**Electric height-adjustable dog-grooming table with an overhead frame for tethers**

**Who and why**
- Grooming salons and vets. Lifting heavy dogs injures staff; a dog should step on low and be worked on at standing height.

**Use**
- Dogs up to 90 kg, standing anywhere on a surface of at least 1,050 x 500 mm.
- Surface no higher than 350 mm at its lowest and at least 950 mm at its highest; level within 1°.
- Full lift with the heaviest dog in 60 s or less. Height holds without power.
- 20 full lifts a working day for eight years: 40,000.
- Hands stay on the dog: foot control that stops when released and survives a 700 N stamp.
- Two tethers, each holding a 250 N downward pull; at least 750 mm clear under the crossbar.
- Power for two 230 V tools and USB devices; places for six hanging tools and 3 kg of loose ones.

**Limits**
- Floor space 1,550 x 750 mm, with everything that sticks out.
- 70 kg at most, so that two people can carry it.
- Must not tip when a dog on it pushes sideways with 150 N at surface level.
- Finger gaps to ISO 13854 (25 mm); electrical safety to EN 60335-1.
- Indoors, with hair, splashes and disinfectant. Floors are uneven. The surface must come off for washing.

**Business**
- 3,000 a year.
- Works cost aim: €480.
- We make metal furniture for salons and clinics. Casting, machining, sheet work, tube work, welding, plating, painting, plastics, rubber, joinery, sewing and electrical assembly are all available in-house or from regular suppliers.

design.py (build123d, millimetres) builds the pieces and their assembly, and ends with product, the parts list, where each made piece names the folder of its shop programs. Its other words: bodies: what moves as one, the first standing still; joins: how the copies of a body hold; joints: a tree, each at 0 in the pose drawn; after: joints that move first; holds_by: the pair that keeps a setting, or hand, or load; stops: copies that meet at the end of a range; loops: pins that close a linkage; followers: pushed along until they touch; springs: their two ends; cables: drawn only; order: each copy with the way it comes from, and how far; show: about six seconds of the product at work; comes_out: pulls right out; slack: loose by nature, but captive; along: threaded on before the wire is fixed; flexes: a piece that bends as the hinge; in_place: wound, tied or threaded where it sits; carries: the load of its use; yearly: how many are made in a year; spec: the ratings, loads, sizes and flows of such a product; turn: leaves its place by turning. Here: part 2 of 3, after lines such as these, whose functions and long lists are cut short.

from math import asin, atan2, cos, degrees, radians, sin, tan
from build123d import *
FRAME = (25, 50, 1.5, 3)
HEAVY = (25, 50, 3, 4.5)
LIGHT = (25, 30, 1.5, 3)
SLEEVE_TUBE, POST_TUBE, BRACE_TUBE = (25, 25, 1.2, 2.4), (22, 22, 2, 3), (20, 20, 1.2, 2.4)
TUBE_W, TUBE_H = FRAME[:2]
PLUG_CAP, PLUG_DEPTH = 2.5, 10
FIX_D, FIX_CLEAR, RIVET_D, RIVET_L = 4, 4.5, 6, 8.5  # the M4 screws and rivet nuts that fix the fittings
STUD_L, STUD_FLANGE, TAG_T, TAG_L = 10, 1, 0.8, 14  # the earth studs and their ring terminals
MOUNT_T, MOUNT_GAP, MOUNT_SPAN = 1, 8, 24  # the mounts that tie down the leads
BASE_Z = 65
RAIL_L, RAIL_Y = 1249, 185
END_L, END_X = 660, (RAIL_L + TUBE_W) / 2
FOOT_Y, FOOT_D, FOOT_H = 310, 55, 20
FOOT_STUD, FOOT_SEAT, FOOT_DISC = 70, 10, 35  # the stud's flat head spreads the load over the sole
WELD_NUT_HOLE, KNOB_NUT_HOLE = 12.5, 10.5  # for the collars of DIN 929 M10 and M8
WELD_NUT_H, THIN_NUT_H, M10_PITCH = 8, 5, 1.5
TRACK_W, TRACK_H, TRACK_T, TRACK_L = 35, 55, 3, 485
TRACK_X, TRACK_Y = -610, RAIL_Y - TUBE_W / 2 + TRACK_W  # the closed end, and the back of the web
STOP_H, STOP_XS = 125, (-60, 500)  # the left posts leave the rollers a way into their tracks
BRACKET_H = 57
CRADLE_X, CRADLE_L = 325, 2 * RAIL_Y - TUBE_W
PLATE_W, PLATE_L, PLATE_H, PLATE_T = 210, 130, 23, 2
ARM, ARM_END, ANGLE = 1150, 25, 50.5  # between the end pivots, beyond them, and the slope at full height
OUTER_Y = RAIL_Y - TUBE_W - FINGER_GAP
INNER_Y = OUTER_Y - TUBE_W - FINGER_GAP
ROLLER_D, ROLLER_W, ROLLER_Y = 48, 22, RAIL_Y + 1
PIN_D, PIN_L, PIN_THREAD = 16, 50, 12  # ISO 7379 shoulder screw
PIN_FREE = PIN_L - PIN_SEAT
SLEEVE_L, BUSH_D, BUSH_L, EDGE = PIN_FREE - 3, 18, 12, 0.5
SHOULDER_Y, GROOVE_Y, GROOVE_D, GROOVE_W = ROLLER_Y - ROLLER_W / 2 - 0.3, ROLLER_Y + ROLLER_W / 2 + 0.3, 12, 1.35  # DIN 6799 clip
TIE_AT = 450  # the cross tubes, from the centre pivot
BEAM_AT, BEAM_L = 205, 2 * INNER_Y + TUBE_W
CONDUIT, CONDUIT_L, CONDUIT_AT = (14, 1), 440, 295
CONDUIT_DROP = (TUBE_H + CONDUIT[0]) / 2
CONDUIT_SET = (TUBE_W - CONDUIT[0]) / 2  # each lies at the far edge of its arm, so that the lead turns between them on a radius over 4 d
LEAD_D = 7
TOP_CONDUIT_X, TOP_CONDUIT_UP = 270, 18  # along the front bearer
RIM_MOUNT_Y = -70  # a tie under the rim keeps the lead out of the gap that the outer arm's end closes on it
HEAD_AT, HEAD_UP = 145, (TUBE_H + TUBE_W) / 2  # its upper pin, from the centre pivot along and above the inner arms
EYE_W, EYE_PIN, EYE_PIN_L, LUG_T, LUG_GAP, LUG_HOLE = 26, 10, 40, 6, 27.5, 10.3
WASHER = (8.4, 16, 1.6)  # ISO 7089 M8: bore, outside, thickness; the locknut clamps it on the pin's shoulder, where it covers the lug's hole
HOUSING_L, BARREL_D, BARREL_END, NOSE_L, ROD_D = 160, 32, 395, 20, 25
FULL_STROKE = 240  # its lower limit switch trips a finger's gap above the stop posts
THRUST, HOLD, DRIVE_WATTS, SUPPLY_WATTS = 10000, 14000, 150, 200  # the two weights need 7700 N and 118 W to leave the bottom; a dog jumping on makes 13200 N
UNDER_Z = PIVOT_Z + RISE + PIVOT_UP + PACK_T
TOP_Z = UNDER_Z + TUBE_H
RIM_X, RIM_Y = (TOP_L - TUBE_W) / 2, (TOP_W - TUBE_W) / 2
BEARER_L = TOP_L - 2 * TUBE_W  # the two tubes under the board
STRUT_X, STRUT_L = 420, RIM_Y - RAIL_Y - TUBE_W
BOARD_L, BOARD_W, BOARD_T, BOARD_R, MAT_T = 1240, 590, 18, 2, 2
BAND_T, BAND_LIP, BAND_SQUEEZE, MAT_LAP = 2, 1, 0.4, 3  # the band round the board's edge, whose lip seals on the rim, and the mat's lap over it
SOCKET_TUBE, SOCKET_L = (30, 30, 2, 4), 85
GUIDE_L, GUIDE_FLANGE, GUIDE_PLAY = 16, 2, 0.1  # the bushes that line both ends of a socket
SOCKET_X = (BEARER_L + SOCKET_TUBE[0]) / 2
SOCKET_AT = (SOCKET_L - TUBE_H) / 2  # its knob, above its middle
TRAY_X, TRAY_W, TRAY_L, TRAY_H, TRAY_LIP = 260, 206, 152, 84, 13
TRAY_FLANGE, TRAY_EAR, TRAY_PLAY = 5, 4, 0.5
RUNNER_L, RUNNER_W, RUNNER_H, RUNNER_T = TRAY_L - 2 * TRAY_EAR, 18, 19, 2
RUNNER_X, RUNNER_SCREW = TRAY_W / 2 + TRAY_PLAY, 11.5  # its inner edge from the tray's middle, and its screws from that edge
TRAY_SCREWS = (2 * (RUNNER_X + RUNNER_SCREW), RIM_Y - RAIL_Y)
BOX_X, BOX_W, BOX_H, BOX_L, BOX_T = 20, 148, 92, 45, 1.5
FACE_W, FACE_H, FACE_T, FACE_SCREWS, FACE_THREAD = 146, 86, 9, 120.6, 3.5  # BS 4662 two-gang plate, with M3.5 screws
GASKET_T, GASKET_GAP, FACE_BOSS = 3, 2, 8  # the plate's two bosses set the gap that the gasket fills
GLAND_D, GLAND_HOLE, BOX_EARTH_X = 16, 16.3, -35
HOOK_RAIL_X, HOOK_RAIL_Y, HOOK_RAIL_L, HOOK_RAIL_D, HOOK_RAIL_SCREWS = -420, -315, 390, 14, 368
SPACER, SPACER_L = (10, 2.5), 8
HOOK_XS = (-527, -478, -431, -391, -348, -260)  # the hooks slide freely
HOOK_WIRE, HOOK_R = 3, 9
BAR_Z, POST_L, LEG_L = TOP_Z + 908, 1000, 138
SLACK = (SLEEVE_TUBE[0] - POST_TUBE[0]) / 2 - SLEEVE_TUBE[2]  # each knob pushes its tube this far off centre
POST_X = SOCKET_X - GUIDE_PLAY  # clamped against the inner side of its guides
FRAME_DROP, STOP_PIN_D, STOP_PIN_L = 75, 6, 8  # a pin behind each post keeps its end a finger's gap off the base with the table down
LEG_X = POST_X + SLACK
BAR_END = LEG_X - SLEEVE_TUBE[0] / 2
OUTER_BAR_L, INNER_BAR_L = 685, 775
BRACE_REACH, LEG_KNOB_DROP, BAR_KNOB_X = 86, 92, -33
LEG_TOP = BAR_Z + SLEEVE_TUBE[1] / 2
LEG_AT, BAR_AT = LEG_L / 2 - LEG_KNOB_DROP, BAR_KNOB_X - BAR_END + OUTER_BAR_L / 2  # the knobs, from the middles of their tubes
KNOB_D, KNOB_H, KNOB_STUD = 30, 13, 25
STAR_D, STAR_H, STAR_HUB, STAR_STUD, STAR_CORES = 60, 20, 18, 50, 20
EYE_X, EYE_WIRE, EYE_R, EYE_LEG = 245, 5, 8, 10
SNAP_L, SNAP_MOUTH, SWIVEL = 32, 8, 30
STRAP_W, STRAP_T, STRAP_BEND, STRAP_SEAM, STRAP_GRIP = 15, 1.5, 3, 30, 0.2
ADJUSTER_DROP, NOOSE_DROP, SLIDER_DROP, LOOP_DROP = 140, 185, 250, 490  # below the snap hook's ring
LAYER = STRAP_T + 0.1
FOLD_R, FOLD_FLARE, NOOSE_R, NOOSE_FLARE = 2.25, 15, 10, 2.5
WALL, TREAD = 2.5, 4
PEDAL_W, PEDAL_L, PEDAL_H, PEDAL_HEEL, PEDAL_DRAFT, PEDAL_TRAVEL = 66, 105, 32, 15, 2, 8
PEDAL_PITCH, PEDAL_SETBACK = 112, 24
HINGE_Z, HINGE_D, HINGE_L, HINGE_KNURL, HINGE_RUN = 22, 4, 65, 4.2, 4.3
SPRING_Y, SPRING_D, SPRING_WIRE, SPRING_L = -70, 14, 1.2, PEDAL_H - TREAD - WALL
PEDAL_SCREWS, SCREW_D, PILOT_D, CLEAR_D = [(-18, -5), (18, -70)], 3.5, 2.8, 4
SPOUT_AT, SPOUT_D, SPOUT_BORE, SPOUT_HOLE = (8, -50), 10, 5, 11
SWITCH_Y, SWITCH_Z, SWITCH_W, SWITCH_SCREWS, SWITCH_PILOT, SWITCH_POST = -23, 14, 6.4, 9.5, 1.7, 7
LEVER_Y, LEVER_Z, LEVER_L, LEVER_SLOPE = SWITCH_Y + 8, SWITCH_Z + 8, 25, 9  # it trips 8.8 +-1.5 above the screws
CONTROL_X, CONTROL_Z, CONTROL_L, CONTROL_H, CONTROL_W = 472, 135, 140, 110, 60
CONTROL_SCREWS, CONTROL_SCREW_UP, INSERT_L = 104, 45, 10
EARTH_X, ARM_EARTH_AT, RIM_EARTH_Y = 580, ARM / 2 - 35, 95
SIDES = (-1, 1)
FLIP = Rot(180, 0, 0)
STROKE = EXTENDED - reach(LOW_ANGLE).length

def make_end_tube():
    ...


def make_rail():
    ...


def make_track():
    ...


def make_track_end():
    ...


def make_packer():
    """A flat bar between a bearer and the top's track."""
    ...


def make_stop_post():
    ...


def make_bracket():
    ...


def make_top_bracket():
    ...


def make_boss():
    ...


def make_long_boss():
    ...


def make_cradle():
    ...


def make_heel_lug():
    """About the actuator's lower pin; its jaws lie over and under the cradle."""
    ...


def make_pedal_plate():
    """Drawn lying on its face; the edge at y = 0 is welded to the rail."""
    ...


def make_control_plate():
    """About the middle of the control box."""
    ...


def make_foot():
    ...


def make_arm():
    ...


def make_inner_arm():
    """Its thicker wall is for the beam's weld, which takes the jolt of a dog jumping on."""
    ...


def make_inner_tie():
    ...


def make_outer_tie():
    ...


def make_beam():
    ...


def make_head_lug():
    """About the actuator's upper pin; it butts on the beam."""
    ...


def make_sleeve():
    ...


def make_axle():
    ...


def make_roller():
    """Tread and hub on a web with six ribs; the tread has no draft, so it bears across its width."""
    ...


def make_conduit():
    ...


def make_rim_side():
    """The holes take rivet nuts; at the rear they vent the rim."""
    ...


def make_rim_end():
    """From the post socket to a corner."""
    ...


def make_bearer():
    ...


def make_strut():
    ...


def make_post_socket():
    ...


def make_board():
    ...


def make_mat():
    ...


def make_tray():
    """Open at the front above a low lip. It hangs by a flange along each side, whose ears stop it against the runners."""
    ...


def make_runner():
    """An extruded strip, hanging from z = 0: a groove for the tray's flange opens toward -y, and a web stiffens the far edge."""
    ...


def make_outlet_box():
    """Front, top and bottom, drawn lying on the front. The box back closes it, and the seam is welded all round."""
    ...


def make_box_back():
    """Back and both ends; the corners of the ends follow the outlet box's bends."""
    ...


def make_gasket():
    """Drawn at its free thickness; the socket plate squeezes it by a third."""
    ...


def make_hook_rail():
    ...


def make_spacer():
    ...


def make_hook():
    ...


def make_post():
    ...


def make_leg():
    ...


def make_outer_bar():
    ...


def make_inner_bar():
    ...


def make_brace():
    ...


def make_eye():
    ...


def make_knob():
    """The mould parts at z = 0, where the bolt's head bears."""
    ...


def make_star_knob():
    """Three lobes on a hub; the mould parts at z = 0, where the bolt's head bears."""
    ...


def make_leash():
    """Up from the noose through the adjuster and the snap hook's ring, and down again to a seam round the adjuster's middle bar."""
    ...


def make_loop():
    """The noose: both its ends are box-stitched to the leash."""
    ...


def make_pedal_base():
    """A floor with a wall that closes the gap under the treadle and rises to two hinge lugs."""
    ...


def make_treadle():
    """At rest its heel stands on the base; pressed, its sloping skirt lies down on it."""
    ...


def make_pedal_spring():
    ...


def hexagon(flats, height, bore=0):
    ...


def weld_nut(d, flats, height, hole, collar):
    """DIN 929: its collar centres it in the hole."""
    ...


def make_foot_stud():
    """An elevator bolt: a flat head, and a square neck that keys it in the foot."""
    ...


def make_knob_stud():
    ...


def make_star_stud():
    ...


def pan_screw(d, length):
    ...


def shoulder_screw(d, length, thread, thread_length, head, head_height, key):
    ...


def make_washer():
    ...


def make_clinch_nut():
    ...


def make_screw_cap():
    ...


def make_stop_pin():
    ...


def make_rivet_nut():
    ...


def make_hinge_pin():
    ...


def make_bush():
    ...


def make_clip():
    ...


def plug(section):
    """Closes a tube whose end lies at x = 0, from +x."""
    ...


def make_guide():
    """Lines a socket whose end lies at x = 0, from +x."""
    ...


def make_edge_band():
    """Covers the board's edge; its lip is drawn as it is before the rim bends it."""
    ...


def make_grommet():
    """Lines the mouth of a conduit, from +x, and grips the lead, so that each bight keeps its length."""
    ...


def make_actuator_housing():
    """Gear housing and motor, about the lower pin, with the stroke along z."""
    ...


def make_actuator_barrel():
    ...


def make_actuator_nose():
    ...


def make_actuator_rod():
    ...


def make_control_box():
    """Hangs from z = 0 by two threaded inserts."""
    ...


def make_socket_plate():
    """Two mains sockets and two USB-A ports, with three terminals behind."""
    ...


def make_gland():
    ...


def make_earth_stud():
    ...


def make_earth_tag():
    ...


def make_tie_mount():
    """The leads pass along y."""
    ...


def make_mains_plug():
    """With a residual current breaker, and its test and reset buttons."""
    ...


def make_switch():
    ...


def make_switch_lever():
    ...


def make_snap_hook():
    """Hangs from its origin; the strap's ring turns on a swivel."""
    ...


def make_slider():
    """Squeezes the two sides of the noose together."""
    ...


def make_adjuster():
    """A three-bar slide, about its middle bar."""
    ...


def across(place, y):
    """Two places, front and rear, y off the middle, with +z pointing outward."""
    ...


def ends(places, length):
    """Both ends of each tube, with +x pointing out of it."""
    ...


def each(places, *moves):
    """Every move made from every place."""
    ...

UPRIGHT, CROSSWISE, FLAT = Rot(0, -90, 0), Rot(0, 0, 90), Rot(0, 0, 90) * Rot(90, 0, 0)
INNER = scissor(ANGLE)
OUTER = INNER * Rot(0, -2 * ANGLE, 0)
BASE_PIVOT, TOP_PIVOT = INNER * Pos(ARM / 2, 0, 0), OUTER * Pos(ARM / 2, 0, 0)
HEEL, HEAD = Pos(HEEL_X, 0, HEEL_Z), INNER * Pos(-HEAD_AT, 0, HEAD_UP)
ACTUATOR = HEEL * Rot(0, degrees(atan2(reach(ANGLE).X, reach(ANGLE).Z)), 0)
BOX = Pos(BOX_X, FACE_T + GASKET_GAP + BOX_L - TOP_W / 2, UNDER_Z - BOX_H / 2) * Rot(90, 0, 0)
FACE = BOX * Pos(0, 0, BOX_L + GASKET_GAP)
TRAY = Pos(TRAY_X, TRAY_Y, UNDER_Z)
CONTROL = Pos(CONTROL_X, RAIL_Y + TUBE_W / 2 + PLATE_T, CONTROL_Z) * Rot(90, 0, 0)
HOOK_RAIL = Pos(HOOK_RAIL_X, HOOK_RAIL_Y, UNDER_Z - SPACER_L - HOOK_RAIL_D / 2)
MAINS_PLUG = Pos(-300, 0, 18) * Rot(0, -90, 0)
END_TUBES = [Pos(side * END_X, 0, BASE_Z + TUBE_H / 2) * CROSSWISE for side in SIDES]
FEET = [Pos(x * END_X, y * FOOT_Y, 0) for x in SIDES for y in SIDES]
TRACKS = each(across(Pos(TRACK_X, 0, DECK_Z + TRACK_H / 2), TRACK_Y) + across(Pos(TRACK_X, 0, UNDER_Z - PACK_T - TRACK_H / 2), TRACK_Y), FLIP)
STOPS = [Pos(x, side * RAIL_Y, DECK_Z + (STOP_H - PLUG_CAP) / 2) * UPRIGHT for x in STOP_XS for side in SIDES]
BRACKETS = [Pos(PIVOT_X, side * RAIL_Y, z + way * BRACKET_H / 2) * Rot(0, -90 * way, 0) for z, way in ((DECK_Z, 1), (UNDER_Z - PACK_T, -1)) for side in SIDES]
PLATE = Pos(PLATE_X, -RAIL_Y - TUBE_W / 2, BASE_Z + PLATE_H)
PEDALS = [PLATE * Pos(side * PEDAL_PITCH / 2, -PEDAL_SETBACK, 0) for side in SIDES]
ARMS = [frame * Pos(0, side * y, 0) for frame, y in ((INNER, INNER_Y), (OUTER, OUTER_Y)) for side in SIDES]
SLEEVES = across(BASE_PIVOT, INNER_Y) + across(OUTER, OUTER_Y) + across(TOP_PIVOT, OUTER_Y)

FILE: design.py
PINS = [place * Rot(turn, 0, 0) * Pos(0, 0, PIN_FREE / 2) for place, turn in zip(SLEEVES, (180, 180, 0, 0, 180, 180))]
AXLES = each([INNER, OUTER], Pos(-ARM / 2, 0, 0))
CONDUITS = [frame * Pos(CONDUIT_AT, -y, -CONDUIT_DROP) for frame, y in ((INNER, INNER_Y - CONDUIT_SET), (OUTER, OUTER_Y + CONDUIT_SET))]
CONDUITS += [Pos(TOP_CONDUIT_X, (TUBE_W + CONDUIT[0]) / 2 - RAIL_Y, UNDER_Z + TOP_CONDUIT_UP)]

MOUTHS = ends(CONDUITS, CONDUIT_L)
PLUGS = ends(END_TUBES, END_L) + ends(ARMS[2:], ARM + 2 * ARM_END)
INNER_PLUGS = ends(ARMS[:2], ARM + 2 * ARM_END)
BUSHES = each(SLEEVES, Pos(0, 0, SLEEVE_L / 2), FLIP * Pos(0, 0, SLEEVE_L / 2))
ROLLERS = [place for centre in AXLES for place in across(centre, ROLLER_Y)]
BEAM = INNER * Pos(-BEAM_AT, 0, HEAD_UP) * FLAT
LUGS = [Pos(0, y, 0) * Rot(90, 0, 0) for y in (-LUG_GAP / 2, LUG_GAP / 2 + LUG_T)]
EYE_PINS = each([HEEL, HEAD], Rot(90, 0, 0) * Pos(0, 0, EYE_PIN_L / 2))
WASHERS = each(EYE_PINS, Pos(0, 0, -EYE_PIN_L) * FLIP)
HALVES = [Rot(0, 0, 180), Rot(0, 0, 0)]  # left and right
CLAMPS = each(HALVES, Pos(SOCKET_X, 0, UNDER_Z + TUBE_H / 2) * Rot(0, 90, 0))
SOCKETS = each(CLAMPS, Pos(SOCKET_AT, 0, 0) * Rot(0, 0, 180))
GUIDES = ends(SOCKETS, SOCKET_L)
STOP_PINS = [Pos(side * POST_X, POST_TUBE[1] / 2, TOP_Z + GUIDE_FLANGE + FRAME_DROP + STOP_PIN_D / 2) * Rot(-90, 0, 0) for side in SIDES]
LEGS = each(HALVES, Pos(LEG_X, 0, LEG_TOP - LEG_L / 2) * Rot(0, 0, 180) * UPRIGHT)
POSTS = each(HALVES, Pos(POST_X, 0, LEG_TOP - PLUG_DEPTH - POST_L / 2) * Rot(0, 90, 0))
KNOBS = each(LEGS, Pos(LEG_AT, 0, 0)) + [Pos(BAR_KNOB_X, 0, BAR_Z)]
BAR_UNDERSIDES = [BAR_Z - SLACK - POST_TUBE[1] / 2, BAR_Z - SLEEVE_TUBE[1] / 2]
EYES = [Pos(side * EYE_X, 0, z) for side, z in zip(SIDES, BAR_UNDERSIDES)]
SNAPS = each(EYES, Pos(0, 0, EYE_WIRE / 2 - EYE_LEG - EYE_R))
LOOPS = each(SNAPS, Pos(0, 0, -SNAP_L) * Rot(0, 0, SWIVEL) * Rot(90, 0, 0))
NOOSES = each(LOOPS, Pos(-STRAP_T, -NOOSE_DROP, 0))
RAIL_POSTS = each([HOOK_RAIL], *[Pos(side * HOOK_RAIL_SCREWS / 2, 0, 0) for side in SIDES])
TRAY_NUTS = [TRAY * place * FLIP for place in GridLocations(*TRAY_SCREWS, 2, 2)]
RAIL_NUTS = each(RAIL_POSTS, Pos(0, 0, HOOK_RAIL_D / 2 + SPACER_L) * FLIP)
FACE_HOLES = [FACE * Pos(side * FACE_SCREWS / 2, 0, 0) for side in SIDES]
RIVETS = TRAY_NUTS + RAIL_NUTS
EARTHS = [  # plastic bushes and rollers insulate the four frames from each other, so each has its own earth
    Pos(EARTH_X, RAIL_Y - TUBE_W / 2, BASE_Z + TUBE_H / 2) * Rot(90, 0, 0) * Rot(0, 0, 180),
    INNER * Pos(ARM_EARTH_AT, INNER_Y + TUBE_W / 2, 0) * Rot(-90, 0, 0) * Rot(0, 0, 90),
    OUTER * Pos(ARM_EARTH_AT, OUTER_Y - TUBE_W / 2, 0) * Rot(90, 0, 0) * Rot(0, 0, -90),
    Pos(BEARER_L / 2, RIM_EARTH_Y, UNDER_Z + 14) * UPRIGHT * Rot(0, 0, 180),
    BOX * Pos(BOX_EARTH_X, 0, BOX_T) * CROSSWISE]
TAGS = each(EARTHS, Pos(0, 0, STUD_FLANGE))
PEDAL_MOUNTS = each(PEDALS, Pos(SPOUT_AT[0], PEDAL_SETBACK + TUBE_W / 2, -PLATE_H) * Rot(0, 180, 0))
RAIL_MOUNTS = [Pos(x, TUBE_W / 2 - RAIL_Y, BASE_Z + 18) * Rot(-90, 0, 0) * Rot(0, 0, -90) for x in (420, 540)]
END_MOUNTS = [Pos(RAIL_L / 2, y, BASE_Z + 18) * UPRIGHT for y in (-100, 20, 110)]
MOUNTS = PEDAL_MOUNTS + RAIL_MOUNTS + END_MOUNTS
RIM_MOUNT = Pos(RIM_X, RIM_MOUNT_Y, UNDER_Z) * Rot(0, 180, 0)
TIP, STAR_TIP = POST_TUBE[0] / 2 - SLACK, POST_X + POST_TUBE[0] / 2 - SOCKET_X  # where the knobs' studs meet their tubes

if __name__ == "__main__":
    end_tube, rail, track, track_end, stop_post, base_bracket = make_end_tube(), make_rail(), make_track(), make_track_end(), make_stop_post(), make_bracket()
    short_boss, long_boss, heel_lug, top_bracket, foot, foot_stud = make_boss(), make_long_boss(), make_heel_lug(), make_top_bracket(), make_foot(), make_foot_stud()
    arm, head_lug, sleeve, bush, axle, roller, clip, conduit = make_arm(), make_head_lug(), make_sleeve(), make_bush(), make_axle(), make_roller(), make_clip(), make_conduit()
    rim_side, rim_end, bearer, strut, post_socket, spacer, hook = make_rim_side(), make_rim_end(), make_bearer(), make_strut(), make_post_socket(), make_spacer(), make_hook()
    post, leg, brace, eye, snap_hook, loop, slider = make_post(), make_leg(), make_brace(), make_eye(), make_snap_hook(), make_loop(), make_slider()
    knob, knob_stud, star_knob, star_stud = make_knob(), make_knob_stud(), make_star_knob(), make_star_stud()
    pedal_base, treadle, spring, switch, lever = make_pedal_base(), make_treadle(), make_pedal_spring(), make_switch(), make_switch_lever()
    frame_plug, heavy_plug, bumper, leg_plug, post_plug = plug(FRAME), plug(HEAVY), plug(LIGHT), plug(SLEEVE_TUBE), plug(POST_TUBE)
    large_nut, knob_nut = weld_nut(10, 17, WELD_NUT_H, WELD_NUT_HOLE, 1.15), weld_nut(8, 14, 6.5, KNOB_NUT_HOLE, 0.9)
    thin_nut, locknut, earth_nut = hexagon(16, THIN_NUT_H, 10), hexagon(13, 9.2, 8), hexagon(7, 5, FIX_D)
    pivot_screw, eye_screw = shoulder_screw(PIN_D, PIN_L, PIN_THREAD, 18, 24, 11, 8), shoulder_screw(EYE_PIN, EYE_PIN_L, 8, 13, 16, 7, 5)

    screw, face_screw, rail_screw, pedal_screw, switch_screw = pan_screw(FIX_D, 10), pan_screw(FACE_THREAD, 12), pan_screw(FIX_D, 30), pan_screw(SCREW_D, 9.5), pan_screw(2.2, 13)
    hinge_pin, grommet, rivet_nut, clinch_nut, screw_cap = make_hinge_pin(), make_grommet(), make_rivet_nut(), make_clinch_nut(), make_screw_cap()
    runner, guide, stop_pin, leash, adjuster = make_runner(), make_guide(), make_stop_pin(), make_leash(), make_adjuster()
    earth_stud, earth_tag, tie_mount, washer = make_earth_stud(), make_earth_tag(), make_tie_mount(), make_washer()
    inner_arm, packer = make_inner_arm(), make_packer()

    assembly = Compound(children=[
        *[place * end_tube for place in END_TUBES],  # End tube
        *[Pos(0, side * RAIL_Y, BASE_Z + TUBE_H / 2) * rail for side in SIDES],  # Rail
        *[place * track for place in TRACKS],  # Track
        *[place * Pos(-TRACK_T, 0, 0) * track_end for place in TRACKS],  # Track end
        *[Pos(TRACK_X + TRACK_L / 2, side * RAIL_Y, UNDER_Z) * packer for side in SIDES],  # Packer
        *[place * stop_post for place in STOPS],  # Stop post
        *[place * Pos((STOP_H - PLUG_CAP) / 2, 0, 0) * bumper for place in STOPS],  # Bumper
        *[place * base_bracket for place in BRACKETS[:2]],  # Bracket
        *[place * top_bracket for place in BRACKETS[2:]],  # Top bracket
        *[place * Pos(0, 0, -PIN_FREE) * long_boss for place in PINS[:2]],  # Long boss
        *[place * Pos(0, 0, -PIN_FREE) * short_boss for place in PINS[2:]],  # Boss
        Pos(CRADLE_X, 0, BASE_Z + TUBE_W / 2) * FLAT * make_cradle(),  # Cradle-1
        *[HEEL * place * heel_lug for place in LUGS],  # Heel lug

        PLATE * FLIP * make_pedal_plate(),  # Pedal plate-1
        CONTROL * make_control_plate(),  # Control plate-1
        *[place * foot for place in FEET],  # Foot
        *[place * Pos(0, 0, FOOT_SEAT) * FLIP * foot_stud for place in FEET],  # Foot stud
        *[place * large_nut for place in each(FEET, Pos(0, 0, BASE_Z) * FLIP) + each(CLAMPS, Pos(0, 0, SOCKET_TUBE[1] / 2))],  # Weld nut
        *[place * thin_nut for place in each(FEET, Pos(0, 0, BASE_Z - WELD_NUT_H) * FLIP) + each(FEET, Pos(0, 0, FOOT_H))],  # Foot nut
        *[place * frame_plug for place in PLUGS],  # Plug
        *[place * heavy_plug for place in each(BRACKETS, Pos(BRACKET_H / 2, 0, 0)) + ends([BEAM], BEAM_L) + INNER_PLUGS],  # Heavy plug
        *[place * inner_arm for place in ARMS[:2]],  # Inner arm
        *[place * arm for place in ARMS[2:]],  # Arm
        INNER * Pos(TIE_AT, 0, 0) * FLAT * make_inner_tie(),  # Inner tie-1
        OUTER * Pos(TIE_AT, 0, 0) * FLAT * make_outer_tie(),  # Outer tie-1
        BEAM * make_beam(),  # Beam-1
        *[HEAD * place * head_lug for place in LUGS],  # Head lug
        *[place * sleeve for place in SLEEVES],  # Sleeve
        *[place * bush for place in BUSHES],  # Bush
        *[place * pivot_screw for place in PINS],  # Pivot screw
        *[place * Rot(90, 0, 0) * axle for place in AXLES],  # Axle
        *[place * roller for place in ROLLERS],  # Roller
        *[place * clip for centre in AXLES for place in across(centre, GROOVE_Y)],  # Clip
        *[place * conduit for place in CONDUITS],  # Conduit
        *[place * grommet for place in MOUTHS],  # Grommet
        ACTUATOR * make_actuator_housing(),  # Actuator housing-1
        ACTUATOR * make_actuator_barrel(),  # Actuator barrel-1
        ACTUATOR * make_actuator_nose(),  # Actuator nose-1
        ACTUATOR * make_actuator_rod(),  # Actuator rod-1
        *[place * eye_screw for place in EYE_PINS],  # Actuator screw
        *[place * washer for place in WASHERS],  # Washer
        *[place * Pos(0, 0, WASHER[2]) * locknut for place in WASHERS],  # Locknut
        *[Rot(0, 0, turn) * Pos(0, -RIM_Y, UNDER_Z + TUBE_H / 2) * rim_side for turn in (0, 180)],  # Rim side
        *[place * rim_end for place in each(HALVES, *[Pos(RIM_X, 0, UNDER_Z + TUBE_H / 2) * Rot(turn, 0, 0) * CROSSWISE for turn in (0, 180)])],  # Rim end
        *[Rot(0, 0, turn) * Pos(0, -RAIL_Y, UNDER_Z + LIGHT[1] / 2) * bearer for turn in (0, 180)],  # Bearer
        *[Pos(x * STRUT_X, y * (RIM_Y + RAIL_Y) / 2, UNDER_Z + LIGHT[1] / 2) * CROSSWISE * strut for y in SIDES for x in SIDES],  # Strut
        *[place * post_socket for place in SOCKETS],  # Post socket
        *[place * guide for place in GUIDES],  # Guide
        Pos(0, 0, UNDER_Z + LIGHT[1]) * make_board(),  # Board-1
        Pos(0, 0, UNDER_Z + LIGHT[1]) * make_edge_band(),  # Edge band-1
        Pos(0, 0, TOP_Z - MAT_T) * make_mat(),  # Mat-1
        TRAY * Pos(0, 0, -RUNNER_T - TRAY_PLAY) * make_tray(),  # Tray-1
        *[TRAY * Rot(0, 0, -90 * side) * Pos(0, RUNNER_X, 0) * runner for side in SIDES],  # Runner
        *[place * rivet_nut for place in RIVETS],  # Rivet nut
        *[place * Pos(0, 0, RUNNER_T) * screw for place in TRAY_NUTS],  # Tray screw
        BOX * Pos(0, 0, BOX_L) * FLIP * make_outlet_box(),  # Outlet box-1
        BOX * make_box_back(),  # Box back-1
        *[place * Pos(0, 0, -GASKET_GAP - BOX_T) * FLIP * clinch_nut for place in FACE_HOLES],  # Clinch nut
        BOX * Pos(0, 0, BOX_L) * make_gasket(),  # Gasket-1
        FACE * make_socket_plate(),  # Socket plate-1
        *[place * Pos(0, 0, 4) * face_screw for place in FACE_HOLES],  # Socket screw
        *[place * Pos(0, 0, FACE_T) * screw_cap for place in FACE_HOLES],  # Screw cap
        BOX * FLIP * make_gland(),  # Gland-1
        BOX * Pos(0, 0, BOX_T) * hexagon(22, 5, GLAND_D),  # Gland nut-1
        HOOK_RAIL * make_hook_rail(),  # Hook rail-1
        *[place * Pos(0, 0, (HOOK_RAIL_D + SPACER_L) / 2) * UPRIGHT * spacer for place in RAIL_POSTS],  # Spacer
        *[place * FLIP * Pos(0, 0, HOOK_RAIL_D / 2) * rail_screw for place in RAIL_POSTS],  # Rail screw
        *[HOOK_RAIL * Pos(x - HOOK_RAIL_X, 0, (HOOK_RAIL_D + HOOK_WIRE) / 2 - HOOK_R) * Rot(0, 0, -90) * Rot(90, 0, 0) * hook for x in HOOK_XS],  # Hook
        *[place * post for place in POSTS],  # Post
        *[place * Pos(POST_L / 2, 0, 0) * post_plug for place in POSTS],  # Post plug
        *[place * stop_pin for place in STOP_PINS],  # Stop pin
        *[place * leg for place in LEGS],  # Leg
        *[place * Pos(LEG_L / 2, 0, 0) * leg_plug for place in LEGS],  # Leg plug
        Pos(INNER_BAR_L / 2 - BAR_END, 0, BAR_Z - SLACK) * make_inner_bar(),  # Inner bar-1
        Pos(BAR_END - OUTER_BAR_L / 2, 0, BAR_Z) * make_outer_bar(),  # Outer bar-1
        *[half * Pos(BAR_END - BRACE_REACH / 2, 0, z - BRACE_REACH / 2) * Rot(0, 45, 0) * Rot(90, 0, 0) * brace for half, z in zip(HALVES, BAR_UNDERSIDES)],  # Brace
        *[place * Pos(0, 0, SLEEVE_TUBE[1] / 2) * knob_nut for place in KNOBS],  # Knob nut
        *[place * Pos(0, 0, TIP + KNOB_STUD) * knob for place in KNOBS],  # Knob
        *[place * Pos(0, 0, TIP + KNOB_STUD) * knob_stud for place in KNOBS],  # Knob stud
        *[place * Pos(0, 0, STAR_TIP + STAR_STUD) * star_knob for place in CLAMPS],  # Star knob
        *[place * Pos(0, 0, STAR_TIP + STAR_STUD) * star_stud for place in CLAMPS],  # Star stud
        *[place * Rot(90, 0, 0) * eye for place in EYES],  # Eye
        *[place * snap_hook for place in SNAPS],  # Snap hook
        *[place * leash for place in LOOPS],  # Leash
        *[place * Pos(-LAYER / 2 - FOLD_R, -ADJUSTER_DROP, 0) * adjuster for place in LOOPS],  # Adjuster
        *[place * loop for place in NOOSES],  # Loop
        *[place * Pos(0, NOOSE_DROP - SLIDER_DROP, 0) * slider for place in NOOSES],  # Slider
        *[place * pedal_base for place in PEDALS],  # Pedal base
        *[place * treadle for place in PEDALS],  # Treadle
        *[place * Pos(HINGE_L / 2, 0, HINGE_Z) * Rot(0, 90, 0) * hinge_pin for place in PEDALS],  # Hinge pin
        *[place * Pos(0, SPRING_Y, WALL) * spring for place in PEDALS],  # Pedal spring
        *[place * switch for place in PEDALS],  # Switch
        *[place * lever for place in PEDALS],  # Switch lever
        *[place * switch_screw for place in each(PEDALS, *[Pos(SWITCH_W / 2, SWITCH_Y + side * SWITCH_SCREWS / 2, SWITCH_Z) * Rot(0, 90, 0) for side in SIDES])],  # Switch screw
        *[place * pedal_screw for place in each(PEDALS, *[Pos(x, y, -PLATE_T) * FLIP for x, y in PEDAL_SCREWS])],  # Pedal screw
        CONTROL * make_control_box(),  # Control box-1
        *[CONTROL * Pos(side * CONTROL_SCREWS / 2, CONTROL_SCREW_UP, PLATE_T) * screw for side in SIDES],  # Control screw
        *[place * earth_stud for place in EARTHS],  # Earth stud
        *[place * earth_tag for place in TAGS],  # Earth tag
        *[place * Pos(0, 0, TAG_T) * earth_nut for place in TAGS],  # Earth nut
        *[place * tie_mount for place in MOUNTS + [RIM_MOUNT]],  # Tie mount
        MAINS_PLUG * make_mains_plug(),  # Mains plug-1
    ])


def copies(name, *numbers):
    return [f"{name}-{n}" for n in numbers]


def joined(kind, name, others, first=1):
    """Joins the copies of a piece, in turn, to the others."""
    return [[f"{name}-{n}", other, kind] for n, other in enumerate(others, first)]


def point(place, *at):
    return list((place * Pos(*at)).position)


def toward(place, way):
    return list((place * Pos(*way)).position - place.position)


def put(names, way, travel):
    return {"put": names, "from": way, "travel": travel}


def put_each(name, places, way, travel, first=1):
    """A step for each copy, which comes in along an axis of its own place."""
    return [put([f"{name}-{n}"], toward(place, way), travel) for n, place in enumerate(places, first)]


def via(body, place, at, way):
    return [body, point(place, *at), toward(place, way)]


def tied(mounts, lane, body="base"):
    """A lead's way through tie mounts."""
    return [via(body, mount, (lane, 0, MOUNT_T + MOUNT_GAP / 2), Y) for mount in mounts]


def to_control(lane):
    """From the last tie mount, under the rear rail and into the end of the control box."""
    return [["base", [RAIL_L / 2 - 22 - lane, RAIL_Y, BASE_Z - 8], [-0.2, 1, 0]], via("base", CONTROL, (CONTROL_L / 2, -38, 1.5 * lane - 35), LEFT)]


def backward(route):
    return [[body, at, [-v for v in way]] for body, at, way in reversed(route)]


def earth(*numbers):
    return [f"Earth {name}-{n}" for n in numbers for name in ("stud", "tag", "nut")]


def bought(name, material, finish, **more):
    return {"bought": name, "material": material, "finish": finish, **more}


def thread(male, d, pitch, start, end, x=0, y=0):
    return [{"male": male, "d": d, "pitch": pitch, "from": [x, y, start], "to": [x, y, end]}]

X, Y, Z, LEFT, FRONT, BELOW = [1, 0, 0], [0, 1, 0], [0, 0, 1], [-1, 0, 0], [0, -1, 0], [0, 0, -1]
WHITE, BLACK, BRIGHT = "#ececf2 paint", "black plastic", "polished stainless steel"
ACTUATOR_NAME = f"linear actuator 24 V {DRIVE_WATTS} W, {THRUST} N lifting and {HOLD} N at rest, stroke {FULL_STROKE}, 4.5 mm/s loaded and 8 idle, self-locking in push and pull, with limit switches, IPX4"
SWITCH_NAME = "sealed subminiature microswitch IP67, 24 V 1 A, 20 x 10 x 6.4, with long lever and potted two-core lead"
MADE = {
    ("mild steel S235", WHITE): ["End tube", "Track end", "Stop post", "Pedal plate", "Control plate", "Inner tie", "Outer tie", "Sleeve", "Conduit", "Rim side", "Rim end", "Bearer", "Strut", "Packer"],
    ("structural steel S355", WHITE): ["Rail", "Track", "Arm", "Inner arm", "Bracket", "Top bracket", "Boss", "Long boss", "Cradle", "Heel lug", "Beam", "Head lug", "Axle", "Post socket"],
    ("steel DC01", WHITE): ["Outlet box", "Box back"],
    ("stainless steel 304", BRIGHT): ["Hook rail", "Spacer", "Hook", "Post", "Leg", "Inner bar", "Outer bar", "Brace", "Eye"],
    ("ABS", BLACK): ["Tray", "Pedal base", "Treadle"],
    ("PVC", BLACK): ["Runner"],
    ("bakelite", BLACK): ["Knob", "Star knob"],
    ("PA6", "white plastic"): ["Roller"],
    ("rubber NR", "black rubber"): ["Foot"],
    ("rubber", "#4a4a48 rubber"): ["Mat"],
    ("MDF", WHITE): ["Board"],  # waterproof paint all round, under the mat and the edge band
    ("foam", "grey foam"): ["Gasket"],  # closed-cell EPDM
    ("fabric", "black fabric"): ["Leash", "Loop"],  # nylon webbing
    ("spring steel", "steel"): ["Pedal spring"],
}
PULLED = 100  # the overhead frame, pulled out of its sockets
SHORTEST = BAR_END - OUTER_BAR_L + EYE_X - EYE_R - EYE_WIRE / 2
FOOT_TURN = (BASE_Z - WELD_NUT_H - 2 * THIN_NUT_H - FOOT_H) / M10_PITCH * 360  # the thread that is free between a foot's two nuts
HOOK_ENDS = [HOOK_RAIL_X - (HOOK_RAIL_SCREWS - SPACER[0] + HOOK_WIRE) / 2, *HOOK_XS, HOOK_RAIL_X + (HOOK_RAIL_SCREWS - SPACER[0] + HOOK_WIRE) / 2]
UNCLAMPED = {"clamp 1": 360, "clamp 2": 360}
RAILS, BEARERS = copies("Rail", 1, 2), copies("Bearer", 1, 2)

product = {
    "name": "Electric scissor-lift grooming table",
    "yearly": 3000,
    "pieces": {
        **{name: {"folder": name.lower().replace(" ", "_"), "material": material, "finish": finish} for (material, finish), names in MADE.items() for name in names},
        "Plug": bought("ribbed tube plug 50 x 25 x 1.5", "LDPE", "white plastic"),
        "Heavy plug": bought("ribbed tube plug 50 x 25 x 3", "LDPE", "white plastic"),
        "Bumper": bought("ribbed tube plug 30 x 25 x 1.5", "LDPE", "white plastic"),
        "Leg plug": bought("ribbed tube plug 25 x 25 x 1.2", "LDPE", BLACK),
        "Post plug": bought("ribbed tube plug 22 x 22 x 2", "LDPE", BLACK),
        "Guide": bought("ribbed guide bush for telescoping tubes, 30 x 30 x 2 on 22 x 22", "PA6", "white plastic"),
        "Edge band": bought(f"self-adhesive edge band {BOARD_T} x {BAND_T} with sealing lip, cut from the roll", "rubber EPDM", "#4a4a48 rubber"),
        "Stop pin": bought(f"weld pin ISO 13918 UT {STOP_PIN_D} x {STOP_PIN_L} A2", "stainless steel 304", BRIGHT),

        "Tie mount": bought("self-adhesive tie mount 19 x 19, with its tie", "PA6", "white plastic"),
        "Clinch nut": bought("self-clinching nut M3.5", "mild steel S235", "zinc steel", threads=thread(False, FACE_THREAD, 0.6, -1.4, 1.5)),
        "Socket screw": bought("pan head screw M3.5 x 12", "mild steel S235", "zinc steel", threads=thread(True, FACE_THREAD, 0.6, 0, -12)),
        "Screw cap": bought("screw cap 7.6", "PP", "white plastic"),
        "Rivet nut": bought("knurled rivet nut M4, small head", "mild steel S235", "zinc steel", threads=thread(False, FIX_D, 0.7, 0, -RIVET_L)),
        "Grommet": bought(f"cord-grip grommet for 14 x 1 conduit and a {LEAD_D} mm lead", "rubber EPDM", "black rubber"),
        "Weld nut": bought("weld nut DIN 929 M10", "mild steel S235", "steel", threads=thread(False, 10, M10_PITCH, 0, WELD_NUT_H)),
        "Knob nut": bought("weld nut DIN 929 M8 A2", "stainless steel 304", BRIGHT, threads=thread(False, 8, 1.25, 0, 6.5)),
        "Foot stud": bought(f"elevator bolt M10 x {FOOT_STUD}, head {FOOT_DISC}", "mild steel S235", "zinc steel", threads=thread(True, 10, M10_PITCH, -4, -FOOT_STUD)),
        "Foot nut": {"bought": "ISO4035 M10"},
        "Knob stud": {"bought": f"ISO4017 M8x{KNOB_STUD}"},
        "Star stud": {"bought": f"ISO4017 M10x{STAR_STUD}"},
        "Bush": bought("flanged plain bearing 16 x 18 x 12", "acetal (POM)", "grey plastic"),
        "Pivot screw": bought(f"socket shoulder screw ISO 7379 {PIN_D} x {PIN_L}, M12, with locking patch", "alloy steel 42CrMo4", "zinc steel", threads=thread(True, PIN_THREAD, 1.75, -PIN_L, -PIN_L - 18)),
        "Actuator screw": bought("socket shoulder screw ISO 7379 10 x 40, M8", "alloy steel 42CrMo4", "zinc steel", threads=thread(True, 8, 1.25, -EYE_PIN_L, -EYE_PIN_L - 13)),
        "Washer": {"bought": "ISO7089 M8"},
        "Locknut": {"bought": "ISO7040 M8"},
        "Clip": {"bought": f"DIN6799 {GROOVE_D}"},
        "Actuator housing": bought(ACTUATOR_NAME, "PA6-GF30", BLACK, grams=1600),
        "Actuator barrel": bought(ACTUATOR_NAME, "aluminium 6063-T6", "aluminium", grams=400),
        "Actuator nose": bought(ACTUATOR_NAME, "PA6-GF30", BLACK, grams=10),
        "Actuator rod": bought(ACTUATOR_NAME, "mild steel S235", "blackened steel", grams=450),
        "Control box": bought(f"power supply 230 V to 24 V DC {SUPPLY_WATTS} W, IPX4, with fuse, soft start, overload cut-out, reversing relays, fused 10 A mains tap, earth terminals and cord grips",
                              "ABS V0", BLACK, grams=800, threads=[thread(False, FIX_D, 0.7, 0, -INSERT_L, side * CONTROL_SCREWS / 2, CONTROL_SCREW_UP)[0] for side in SIDES]),
        "Socket plate": bought("double mains socket 230 V 10 A with shutters and two USB-A ports, 146 x 86", "PC V0", "white plastic", inside=BLACK, grams=170),
        "Mains plug": bought("mains plug CEE 7/7 230 V 16 A with 30 mA residual current breaker", "PC V0", BLACK, grams=130),
        "Gland": {"bought": f"GLAND M{GLAND_D}"},
        "Gland nut": bought("gland locknut M16 x 1.5", "PA6", "grey plastic", threads=thread(False, GLAND_D, 1.5, 0, 5)),
        "Earth stud": bought("weld stud ISO 13918 PT M4 x 10", "mild steel S235", "copper", threads=thread(True, FIX_D, 0.7, STUD_FLANGE, STUD_L)),
        "Earth tag": bought("ring terminal M4", "copper", "tin"),
        "Earth nut": {"bought": f"ISO7040 M{FIX_D}"},
        "Switch": bought(SWITCH_NAME, "PBT-GF30 V0", BLACK, grams=2),
        "Switch lever": bought(SWITCH_NAME, "stainless spring steel 301", "steel"),
        "Hinge pin": bought(f"hinge pin {HINGE_D} x {HINGE_L}, knurled at one end", "mild steel S235", "zinc steel"),
        "Snap hook": bought("swivel snap hook for 15 mm webbing", "stainless spring steel 301", BRIGHT),
        "Slider": bought("webbing slider 15 mm", "acetal (POM)", BLACK),
        "Adjuster": bought("three-bar webbing adjuster 15 mm", "acetal (POM)", BLACK),
        **{name: {"bought": f"ISO7045 M{FIX_D}x{length}"} for name, length in (("Tray screw", 10), ("Control screw", 10), ("Rail screw", 30))},
        "Pedal screw": {"bought": f"TAPPING {SCREW_D}x9.5"},
        "Switch screw": {"bought": "TAPPING 2.2x13"},
    },
    "bodies": {
        "base": copies("End tube", 1, 2),
        "inner": [*copies("Inner arm", 1, 2), "Inner tie-1", "Beam-1", *copies("Head lug", 1, 2), "Axle-1", "Conduit-1", *copies("Grommet", 1, 2), *copies("Sleeve", 1, 2), *copies("Boss", 1, 2),
                  *copies("Bush", 1, 2, 3, 4), *copies("Pivot screw", 3, 4), *copies("Clip", 1, 2), *copies("Heavy plug", *range(5, 11)),
                  "Actuator screw-2", "Washer-2", "Locknut-2", *earth(2)],
        "outer": [*copies("Arm", 1, 2), "Outer tie-1", "Axle-2", "Conduit-2", *copies("Grommet", 3, 4), *copies("Sleeve", 3, 4, 5, 6),
                  *copies("Bush", *range(5, 13)), *copies("Clip", 3, 4), *copies("Plug", 5, 6, 7, 8), *earth(3)],
        "top": [*copies("Rim side", 1, 2), *copies("Rim end", 1, 2, 3, 4), *BEARERS, *copies("Strut", 1, 2, 3, 4), *copies("Post socket", 1, 2), *copies("Weld nut", 5, 6),
                *[copy for name in ("Track", "Track end", "Heavy plug", "Boss") for copy in copies(name, 3, 4)], *copies("Pivot screw", 5, 6), "Board-1", "Edge band-1", "Mat-1",
                *[copy for name in ("Top bracket", "Packer", "Runner", "Clinch nut", "Socket screw", "Screw cap", "Spacer", "Rail screw") for copy in copies(name, 1, 2)],
                *copies("Tray screw", 1, 2, 3, 4), *copies("Guide", 1, 2, 3, 4), "Outlet box-1", "Box back-1", "Gasket-1", "Socket plate-1", "Gland-1", "Gland nut-1", *earth(4, 5),
                "Hook rail-1", *copies("Rivet nut", *range(1, 7)), "Conduit-3", *copies("Grommet", 5, 6), "Tie mount-8"],
        "tray": ["Tray-1"],
        **{f"post {n}": [f"Post-{n}", f"Post plug-{n}", f"Stop pin-{n}"] for n in (1, 2)},
        **{f"foot {n}": [f"Foot-{n}", f"Foot stud-{n}", f"Foot nut-{n + 4}"] for n in (1, 2, 3, 4)},
        **{f"foot nut {n}": [f"Foot nut-{n}"] for n in (1, 2, 3, 4)},
        **{f"corner {n}": [*more, *[f"{name}-{n}" for name in ("Leg", "Leg plug", "Brace", "Eye", "Snap hook", "Knob nut")]] for n, more in ((1, ["Inner bar-1"]), (2, ["Outer bar-1", "Knob nut-3"]))},
        "actuator": ["Actuator housing-1", "Actuator barrel-1", "Actuator nose-1"],
        "rod": ["Actuator rod-1"],
        **{f"roller {n}": [f"Roller-{n}"] for n in (1, 2, 3, 4)},
        **{f"hook {n}": [f"Hook-{n}"] for n in range(1, 7)},
        **{f"loop {n}": [f"Leash-{n}", f"Adjuster-{n}", f"Loop-{n}", f"Slider-{n}"] for n in (1, 2)},
        **{f"knob {n}": [f"Knob-{n}", f"Knob stud-{n}"] for n in (1, 2, 3)},
        **{f"star knob {n}": [f"Star knob-{n}", f"Star stud-{n}"] for n in (1, 2)},
        **{f"treadle {n}": [f"Treadle-{n}", f"Hinge pin-{n}"] for n in (1, 2)},
        **{f"lever {n}": [f"Switch lever-{n}"] for n in (1, 2)},
    },
    "joins": [
        # MIG welds of the base, the scissor frames and the top frame
        *joined("weld", "Rail", ["End tube-1"] * 2), *joined("weld", "Rail", ["End tube-2"] * 2),
        *joined("weld", "Track", RAILS + copies("Packer", 1, 2)), *joined("weld", "Packer", BEARERS), *joined("weld", "Track end", copies("Track", 1, 2, 3, 4)),
        *joined("weld", "Stop post", RAILS * 2), *joined("weld", "Bracket", RAILS), *joined("weld", "Top bracket", BEARERS),
        *joined("weld", "Long boss", copies("Bracket", 1, 2)), *joined("weld", "Boss", copies("Inner arm", 1, 2) + copies("Top bracket", 1, 2)),
        *joined("weld", "Rail", ["Cradle-1"] * 2), *joined("weld", "Heel lug", ["Cradle-1"] * 2),
        *[["Pedal plate-1", other, "weld"] for other in ("Rail-1", "End tube-2")], *[["Control plate-1", other, "weld"] for other in ("Rail-2", "Stop post-4")],
        *joined("weld", "Weld nut", copies("End tube", 1, 1, 2, 2) + copies("Post socket", 1, 2)),
        *joined("weld", "Inner arm", ["Inner tie-1"] * 2), *joined("weld", "Inner arm", copies("Axle", 1, 1)),
        *joined("weld", "Arm", ["Outer tie-1"] * 2), *joined("weld", "Arm", copies("Axle", 2, 2)),
        *joined("weld", "Inner arm", ["Beam-1"] * 2), *joined("weld", "Head lug", ["Beam-1"] * 2),
        *joined("weld", "Sleeve", copies("Inner arm", 1, 2) + copies("Arm", 1, 2, 1, 2)), *joined("weld", "Conduit", ["Inner arm-1", "Arm-1", "Bearer-1"]),
        *joined("weld", "Rim end", copies("Rim side", 1, 2, 2, 1)), *joined("weld", "Rim end", copies("Post socket", 1, 1, 2, 2)),
        *joined("weld", "Rim end", copies("Bearer", 1, 2, 2, 1)),
        *joined("weld", "Strut", copies("Bearer", 1, 1, 2, 2)), *joined("weld", "Strut", copies("Rim side", 1, 1, 2, 2)),
        ["Box back-1", "Outlet box-1", "weld"], ["Outlet box-1", "Rim side-1", "weld"],
        # TIG welds of the two corner pieces
        *[join for name in ("Leg", "Brace", "Eye") for join in joined("weld", name, ["Inner bar-1", "Outer bar-1"])],
        *joined("weld", "Brace", copies("Leg", 1, 2)), *joined("weld", "Knob nut", ["Leg-1", "Leg-2", "Outer bar-1"]),
        # Two TIG tacks on the rail's crest hold each spacer, pinned in line with its hole, once the hooks are on
        *joined("weld", "Spacer", ["Hook rail-1"] * 2),
        # Stud welds; the earth studs are masked from the powder
        *joined("weld", "Earth stud", ["Rail-2", "Inner arm-2", "Arm-2", "Rim end-3", "Box back-1"]), *joined("weld", "Stop pin", copies("Post", 1, 2)),
        # Fittings
        *joined("crimp", "Rivet nut", ["Rim side-1", "Bearer-1"] * 2 + ["Rim side-1"] * 2), *joined("press", "Clinch nut", ["Outlet box-1"] * 2),
        *joined("press", "Screw cap", ["Socket plate-1"] * 2), *joined("press", "Guide", copies("Post socket", 1, 1, 2, 2)),
        *joined("glue", "Tie mount", ["Rail-1"] * 4 + ["End tube-2"] * 3 + ["Rim end-4"]), *joined("press", "Post plug", copies("Post", 1, 2)),
        *joined("press", "Plug", copies("End tube", 1, 1, 2, 2) + copies("Arm", 1, 1, 2, 2)),
        *joined("press", "Heavy plug", copies("Bracket", 1, 2) + copies("Top bracket", 1, 2) + ["Beam-1"] * 2 + copies("Inner arm", 1, 1, 2, 2)),
        *joined("press", "Bumper", copies("Stop post", 1, 2, 3, 4)), *joined("press", "Leg plug", copies("Leg", 1, 2)),
        *joined("press", "Bush", copies("Sleeve", 1, 1, 2, 2, 3, 3, 4, 4, 5, 5, 6, 6)), *joined("press", "Hinge pin", copies("Treadle", 1, 2)),
        *joined("press", "Grommet", copies("Conduit", 1, 1, 2, 2, 3, 3)), *joined("snap", "Clip", copies("Axle", 1, 1, 2, 2)),
        *joined("overmould", "Foot", copies("Foot stud", 1, 2, 3, 4)), *joined("overmould", "Knob", copies("Knob stud", 1, 2, 3)), *joined("overmould", "Star knob", copies("Star stud", 1, 2)),
        ["Mat-1", "Board-1", "glue"], ["Edge band-1", "Board-1", "glue"], *[["Board-1", bearer, "rests"] for bearer in BEARERS],
        *joined("snap", "Snap hook", copies("Eye", 1, 2)),  # once its gate has shut, each swings and swivels freely
        *joined("sew", "Leash", copies("Loop", 1, 2)), *joined("sew", "Leash", copies("Adjuster", 1, 2)),
        *joined("press", "Slider", copies("Loop", 1, 2)),  # slider and adjuster grip by friction, and are pushed along to set the noose and its height
    ],
    "joints": [
        {"name": "actuator swing", "type": "hinge", "on": "base", "moves": "actuator", "at": point(HEEL, 0, 0, 0), "axis": Y},
        {"name": "lift", "type": "slide", "on": "actuator", "moves": "rod", "at": point(ACTUATOR, 0, 0, BARREL_END), "axis": toward(ACTUATOR, Z), "range": [-STROKE, 0],
         "holds_by": ["Actuator rod-1", "Actuator housing-1"]},
        {"name": "base pivot", "type": "hinge", "on": "base", "moves": "inner", "at": point(BASE_PIVOT, 0, 0, 0), "axis": Y},
        {"name": "centre pivot", "type": "hinge", "on": "inner", "moves": "outer", "at": point(INNER, 0, 0, 0), "axis": Y},
        {"name": "top pivot", "type": "hinge", "on": "outer", "moves": "top", "at": point(TOP_PIVOT, 0, 0, 0), "axis": Y},
        *[{"name": f"roll {n}", "type": "hinge", "on": "inner" if n < 3 else "outer", "moves": f"roller {n}", "at": point(place, 0, 0, 0), "axis": Y} for n, place in enumerate(ROLLERS, 1)],
        *[{"name": f"clamp {n}", "type": "screw", "on": "top", "moves": f"star knob {n}", "at": point(place, 0, 0, 0), "axis": toward(place, Z), "pitch": M10_PITCH,
           "range": [0, 3000], "comes_out": True} for n, place in enumerate(CLAMPS, 1)],
        *[{"name": f"lock {n}", "type": "screw", "on": f"corner {min(n, 2)}", "moves": f"knob {n}", "at": point(place, 0, 0, 0), "axis": toward(place, Z), "pitch": 1.25,
           "range": [0, 2400], "comes_out": True} for n, place in enumerate(KNOBS, 1)],
        # Each foot also unscrews further, which jacks the table up, and at last comes out
        *[{"name": f"level {n}", "type": "screw", "on": "base", "moves": f"foot {n}", "at": point(place, 0, 0, BASE_Z), "axis": Z, "pitch": M10_PITCH,
           "range": [0, FOOT_TURN], "after": {f"foot lock {n}": -FOOT_TURN}} for n, place in enumerate(FEET, 1)],
        *[{"name": f"foot lock {n}", "type": "screw", "on": f"foot {n}", "moves": f"foot nut {n}", "at": point(place, 0, 0, BASE_Z), "axis": Z, "pitch": M10_PITCH,
           "range": [-FOOT_TURN, 0]} for n, place in enumerate(FEET, 1)],
        {"name": "frame height", "type": "slide", "on": "top", "moves": "post 2", "at": [POST_X, 0, TOP_Z], "axis": Z, "range": [-FRAME_DROP, PULLED], "comes_out": True,
         "after": UNCLAMPED, "holds_by": ["Star stud-2", "Post-2"]},
        {"name": "right corner", "type": "slide", "on": "post 2", "moves": "corner 2", "at": [POST_X, 0, BAR_Z - LEG_L / 2], "axis": Z, "range": [0, LEG_L], "comes_out": True,
         "after": {"clamp 1": 360, "lock 2": 360}, "holds_by": ["Knob stud-2", "Post-2"]},
        {"name": "crossbar", "type": "slide", "on": "corner 2", "moves": "corner 1", "at": [0, 0, BAR_Z], "axis": X,
         "range": [2 * BAR_END - OUTER_BAR_L - INNER_BAR_L - 5, SHORTEST], "comes_out": True,
         "after": {**UNCLAMPED, "frame height": PULLED, "lock 3": 360}, "holds_by": ["Knob stud-3", "Inner bar-1"]},
        {"name": "left post", "type": "slide", "on": "corner 1", "moves": "post 1", "at": [-POST_X, 0, BAR_Z - LEG_L / 2], "axis": Z, "range": [-LEG_L, 0], "comes_out": True,
         "after": {**UNCLAMPED, "frame height": PULLED, "lock 1": 360}, "holds_by": ["Knob stud-1", "Post-1"]},
        {"name": "tray", "type": "slide", "on": "top", "moves": "tray", "at": point(TRAY, 0, 0, 0), "axis": FRONT, "range": [0, TRAY_L], "comes_out": True},
        *[{"name": f"swing {n}", "type": "hinge", "on": f"corner {n}", "moves": f"loop {n}", "at": point(place, 0, 0, 0), "axis": toward(place, Z),
           "range": [-90, 90], "flexes": f"Leash-{n}"} for n, place in enumerate(LOOPS, 1)],
        *[{"name": f"hang {n}", "type": "turn-slide", "on": "top", "moves": f"hook {n}", "at": point(HOOK_RAIL, x - HOOK_RAIL_X, 0, 0), "axis": X,
           "range": {"slide": [HOOK_ENDS[n - 1] - x + HOOK_WIRE + 0.5, HOOK_ENDS[n + 1] - x - HOOK_WIRE - 0.5], "turn": [-60, 60]}, "slack": True} for n, x in enumerate(HOOK_XS, 1)],
        *[{"name": f"pedal {n}", "type": "hinge", "on": "base", "moves": f"treadle {n}", "at": point(place, 0, 0, HINGE_Z), "axis": toward(place, X),
           "range": [0, PEDAL_TRAVEL]} for n, place in enumerate(PEDALS, 1)],
        *[{"name": f"switch {n}", "type": "hinge", "on": "base", "moves": f"lever {n}", "at": point(place, 0, LEVER_Y, LEVER_Z), "axis": toward(place, LEFT),
           "range": [-13.5, 0]} for n, place in enumerate(PEDALS, 1)],
    ],
    "loops": [
        {"between": ["rod", "inner"], "at": point(HEAD, 0, 0, 0), "axis": Y},
        *[{"between": ["top" if n < 3 else "base", f"roller {n}"], "type": "slot", "at": point(place, 0, 0, 0), "axis": Y, "along": X} for n, place in enumerate(ROLLERS, 1)],
    ],
    "stops": [
        {"joint": "lift", "at": -STROKE, "between": ["Actuator rod-1", "Actuator housing-1"]},  # at each end a limit switch stops it just before
        {"joint": "lift", "at": 0, "between": ["Actuator rod-1", "Actuator nose-1"]},
        {"joint": "frame height", "at": -FRAME_DROP, "between": ["Stop pin-2", "Guide-3"]},
        {"joint": "tray", "at": 0, "between": ["Tray-1", "Runner-1"]},
        {"joint": "right corner", "at": 0, "between": ["Leg plug-2", "Post-2"]},
        {"joint": "crossbar", "at": SHORTEST, "between": ["Eye-1", "Outer bar-1"]},
        {"joint": "left post", "at": 0, "between": ["Leg plug-1", "Post-1"]},
        *[{"joint": f"pedal {n}", "at": at, "between": [f"Treadle-{n}", f"Pedal base-{n}"]} for n in (1, 2) for at in (0, PEDAL_TRAVEL)],
    ],
    "followers": [{"joint": f"switch {n}", "between": [f"Switch lever-{n}", f"Treadle-{n}"], "toward": 1} for n in (1, 2)],
    "springs": [{"copy": f"Pedal spring-{n}", "from": ["base", point(place, 0, SPRING_Y, WALL)], "to": [f"treadle {n}", point(place, 0, SPRING_Y, WALL + SPRING_L)]}
                for n, place in enumerate(PEDALS, 1)],
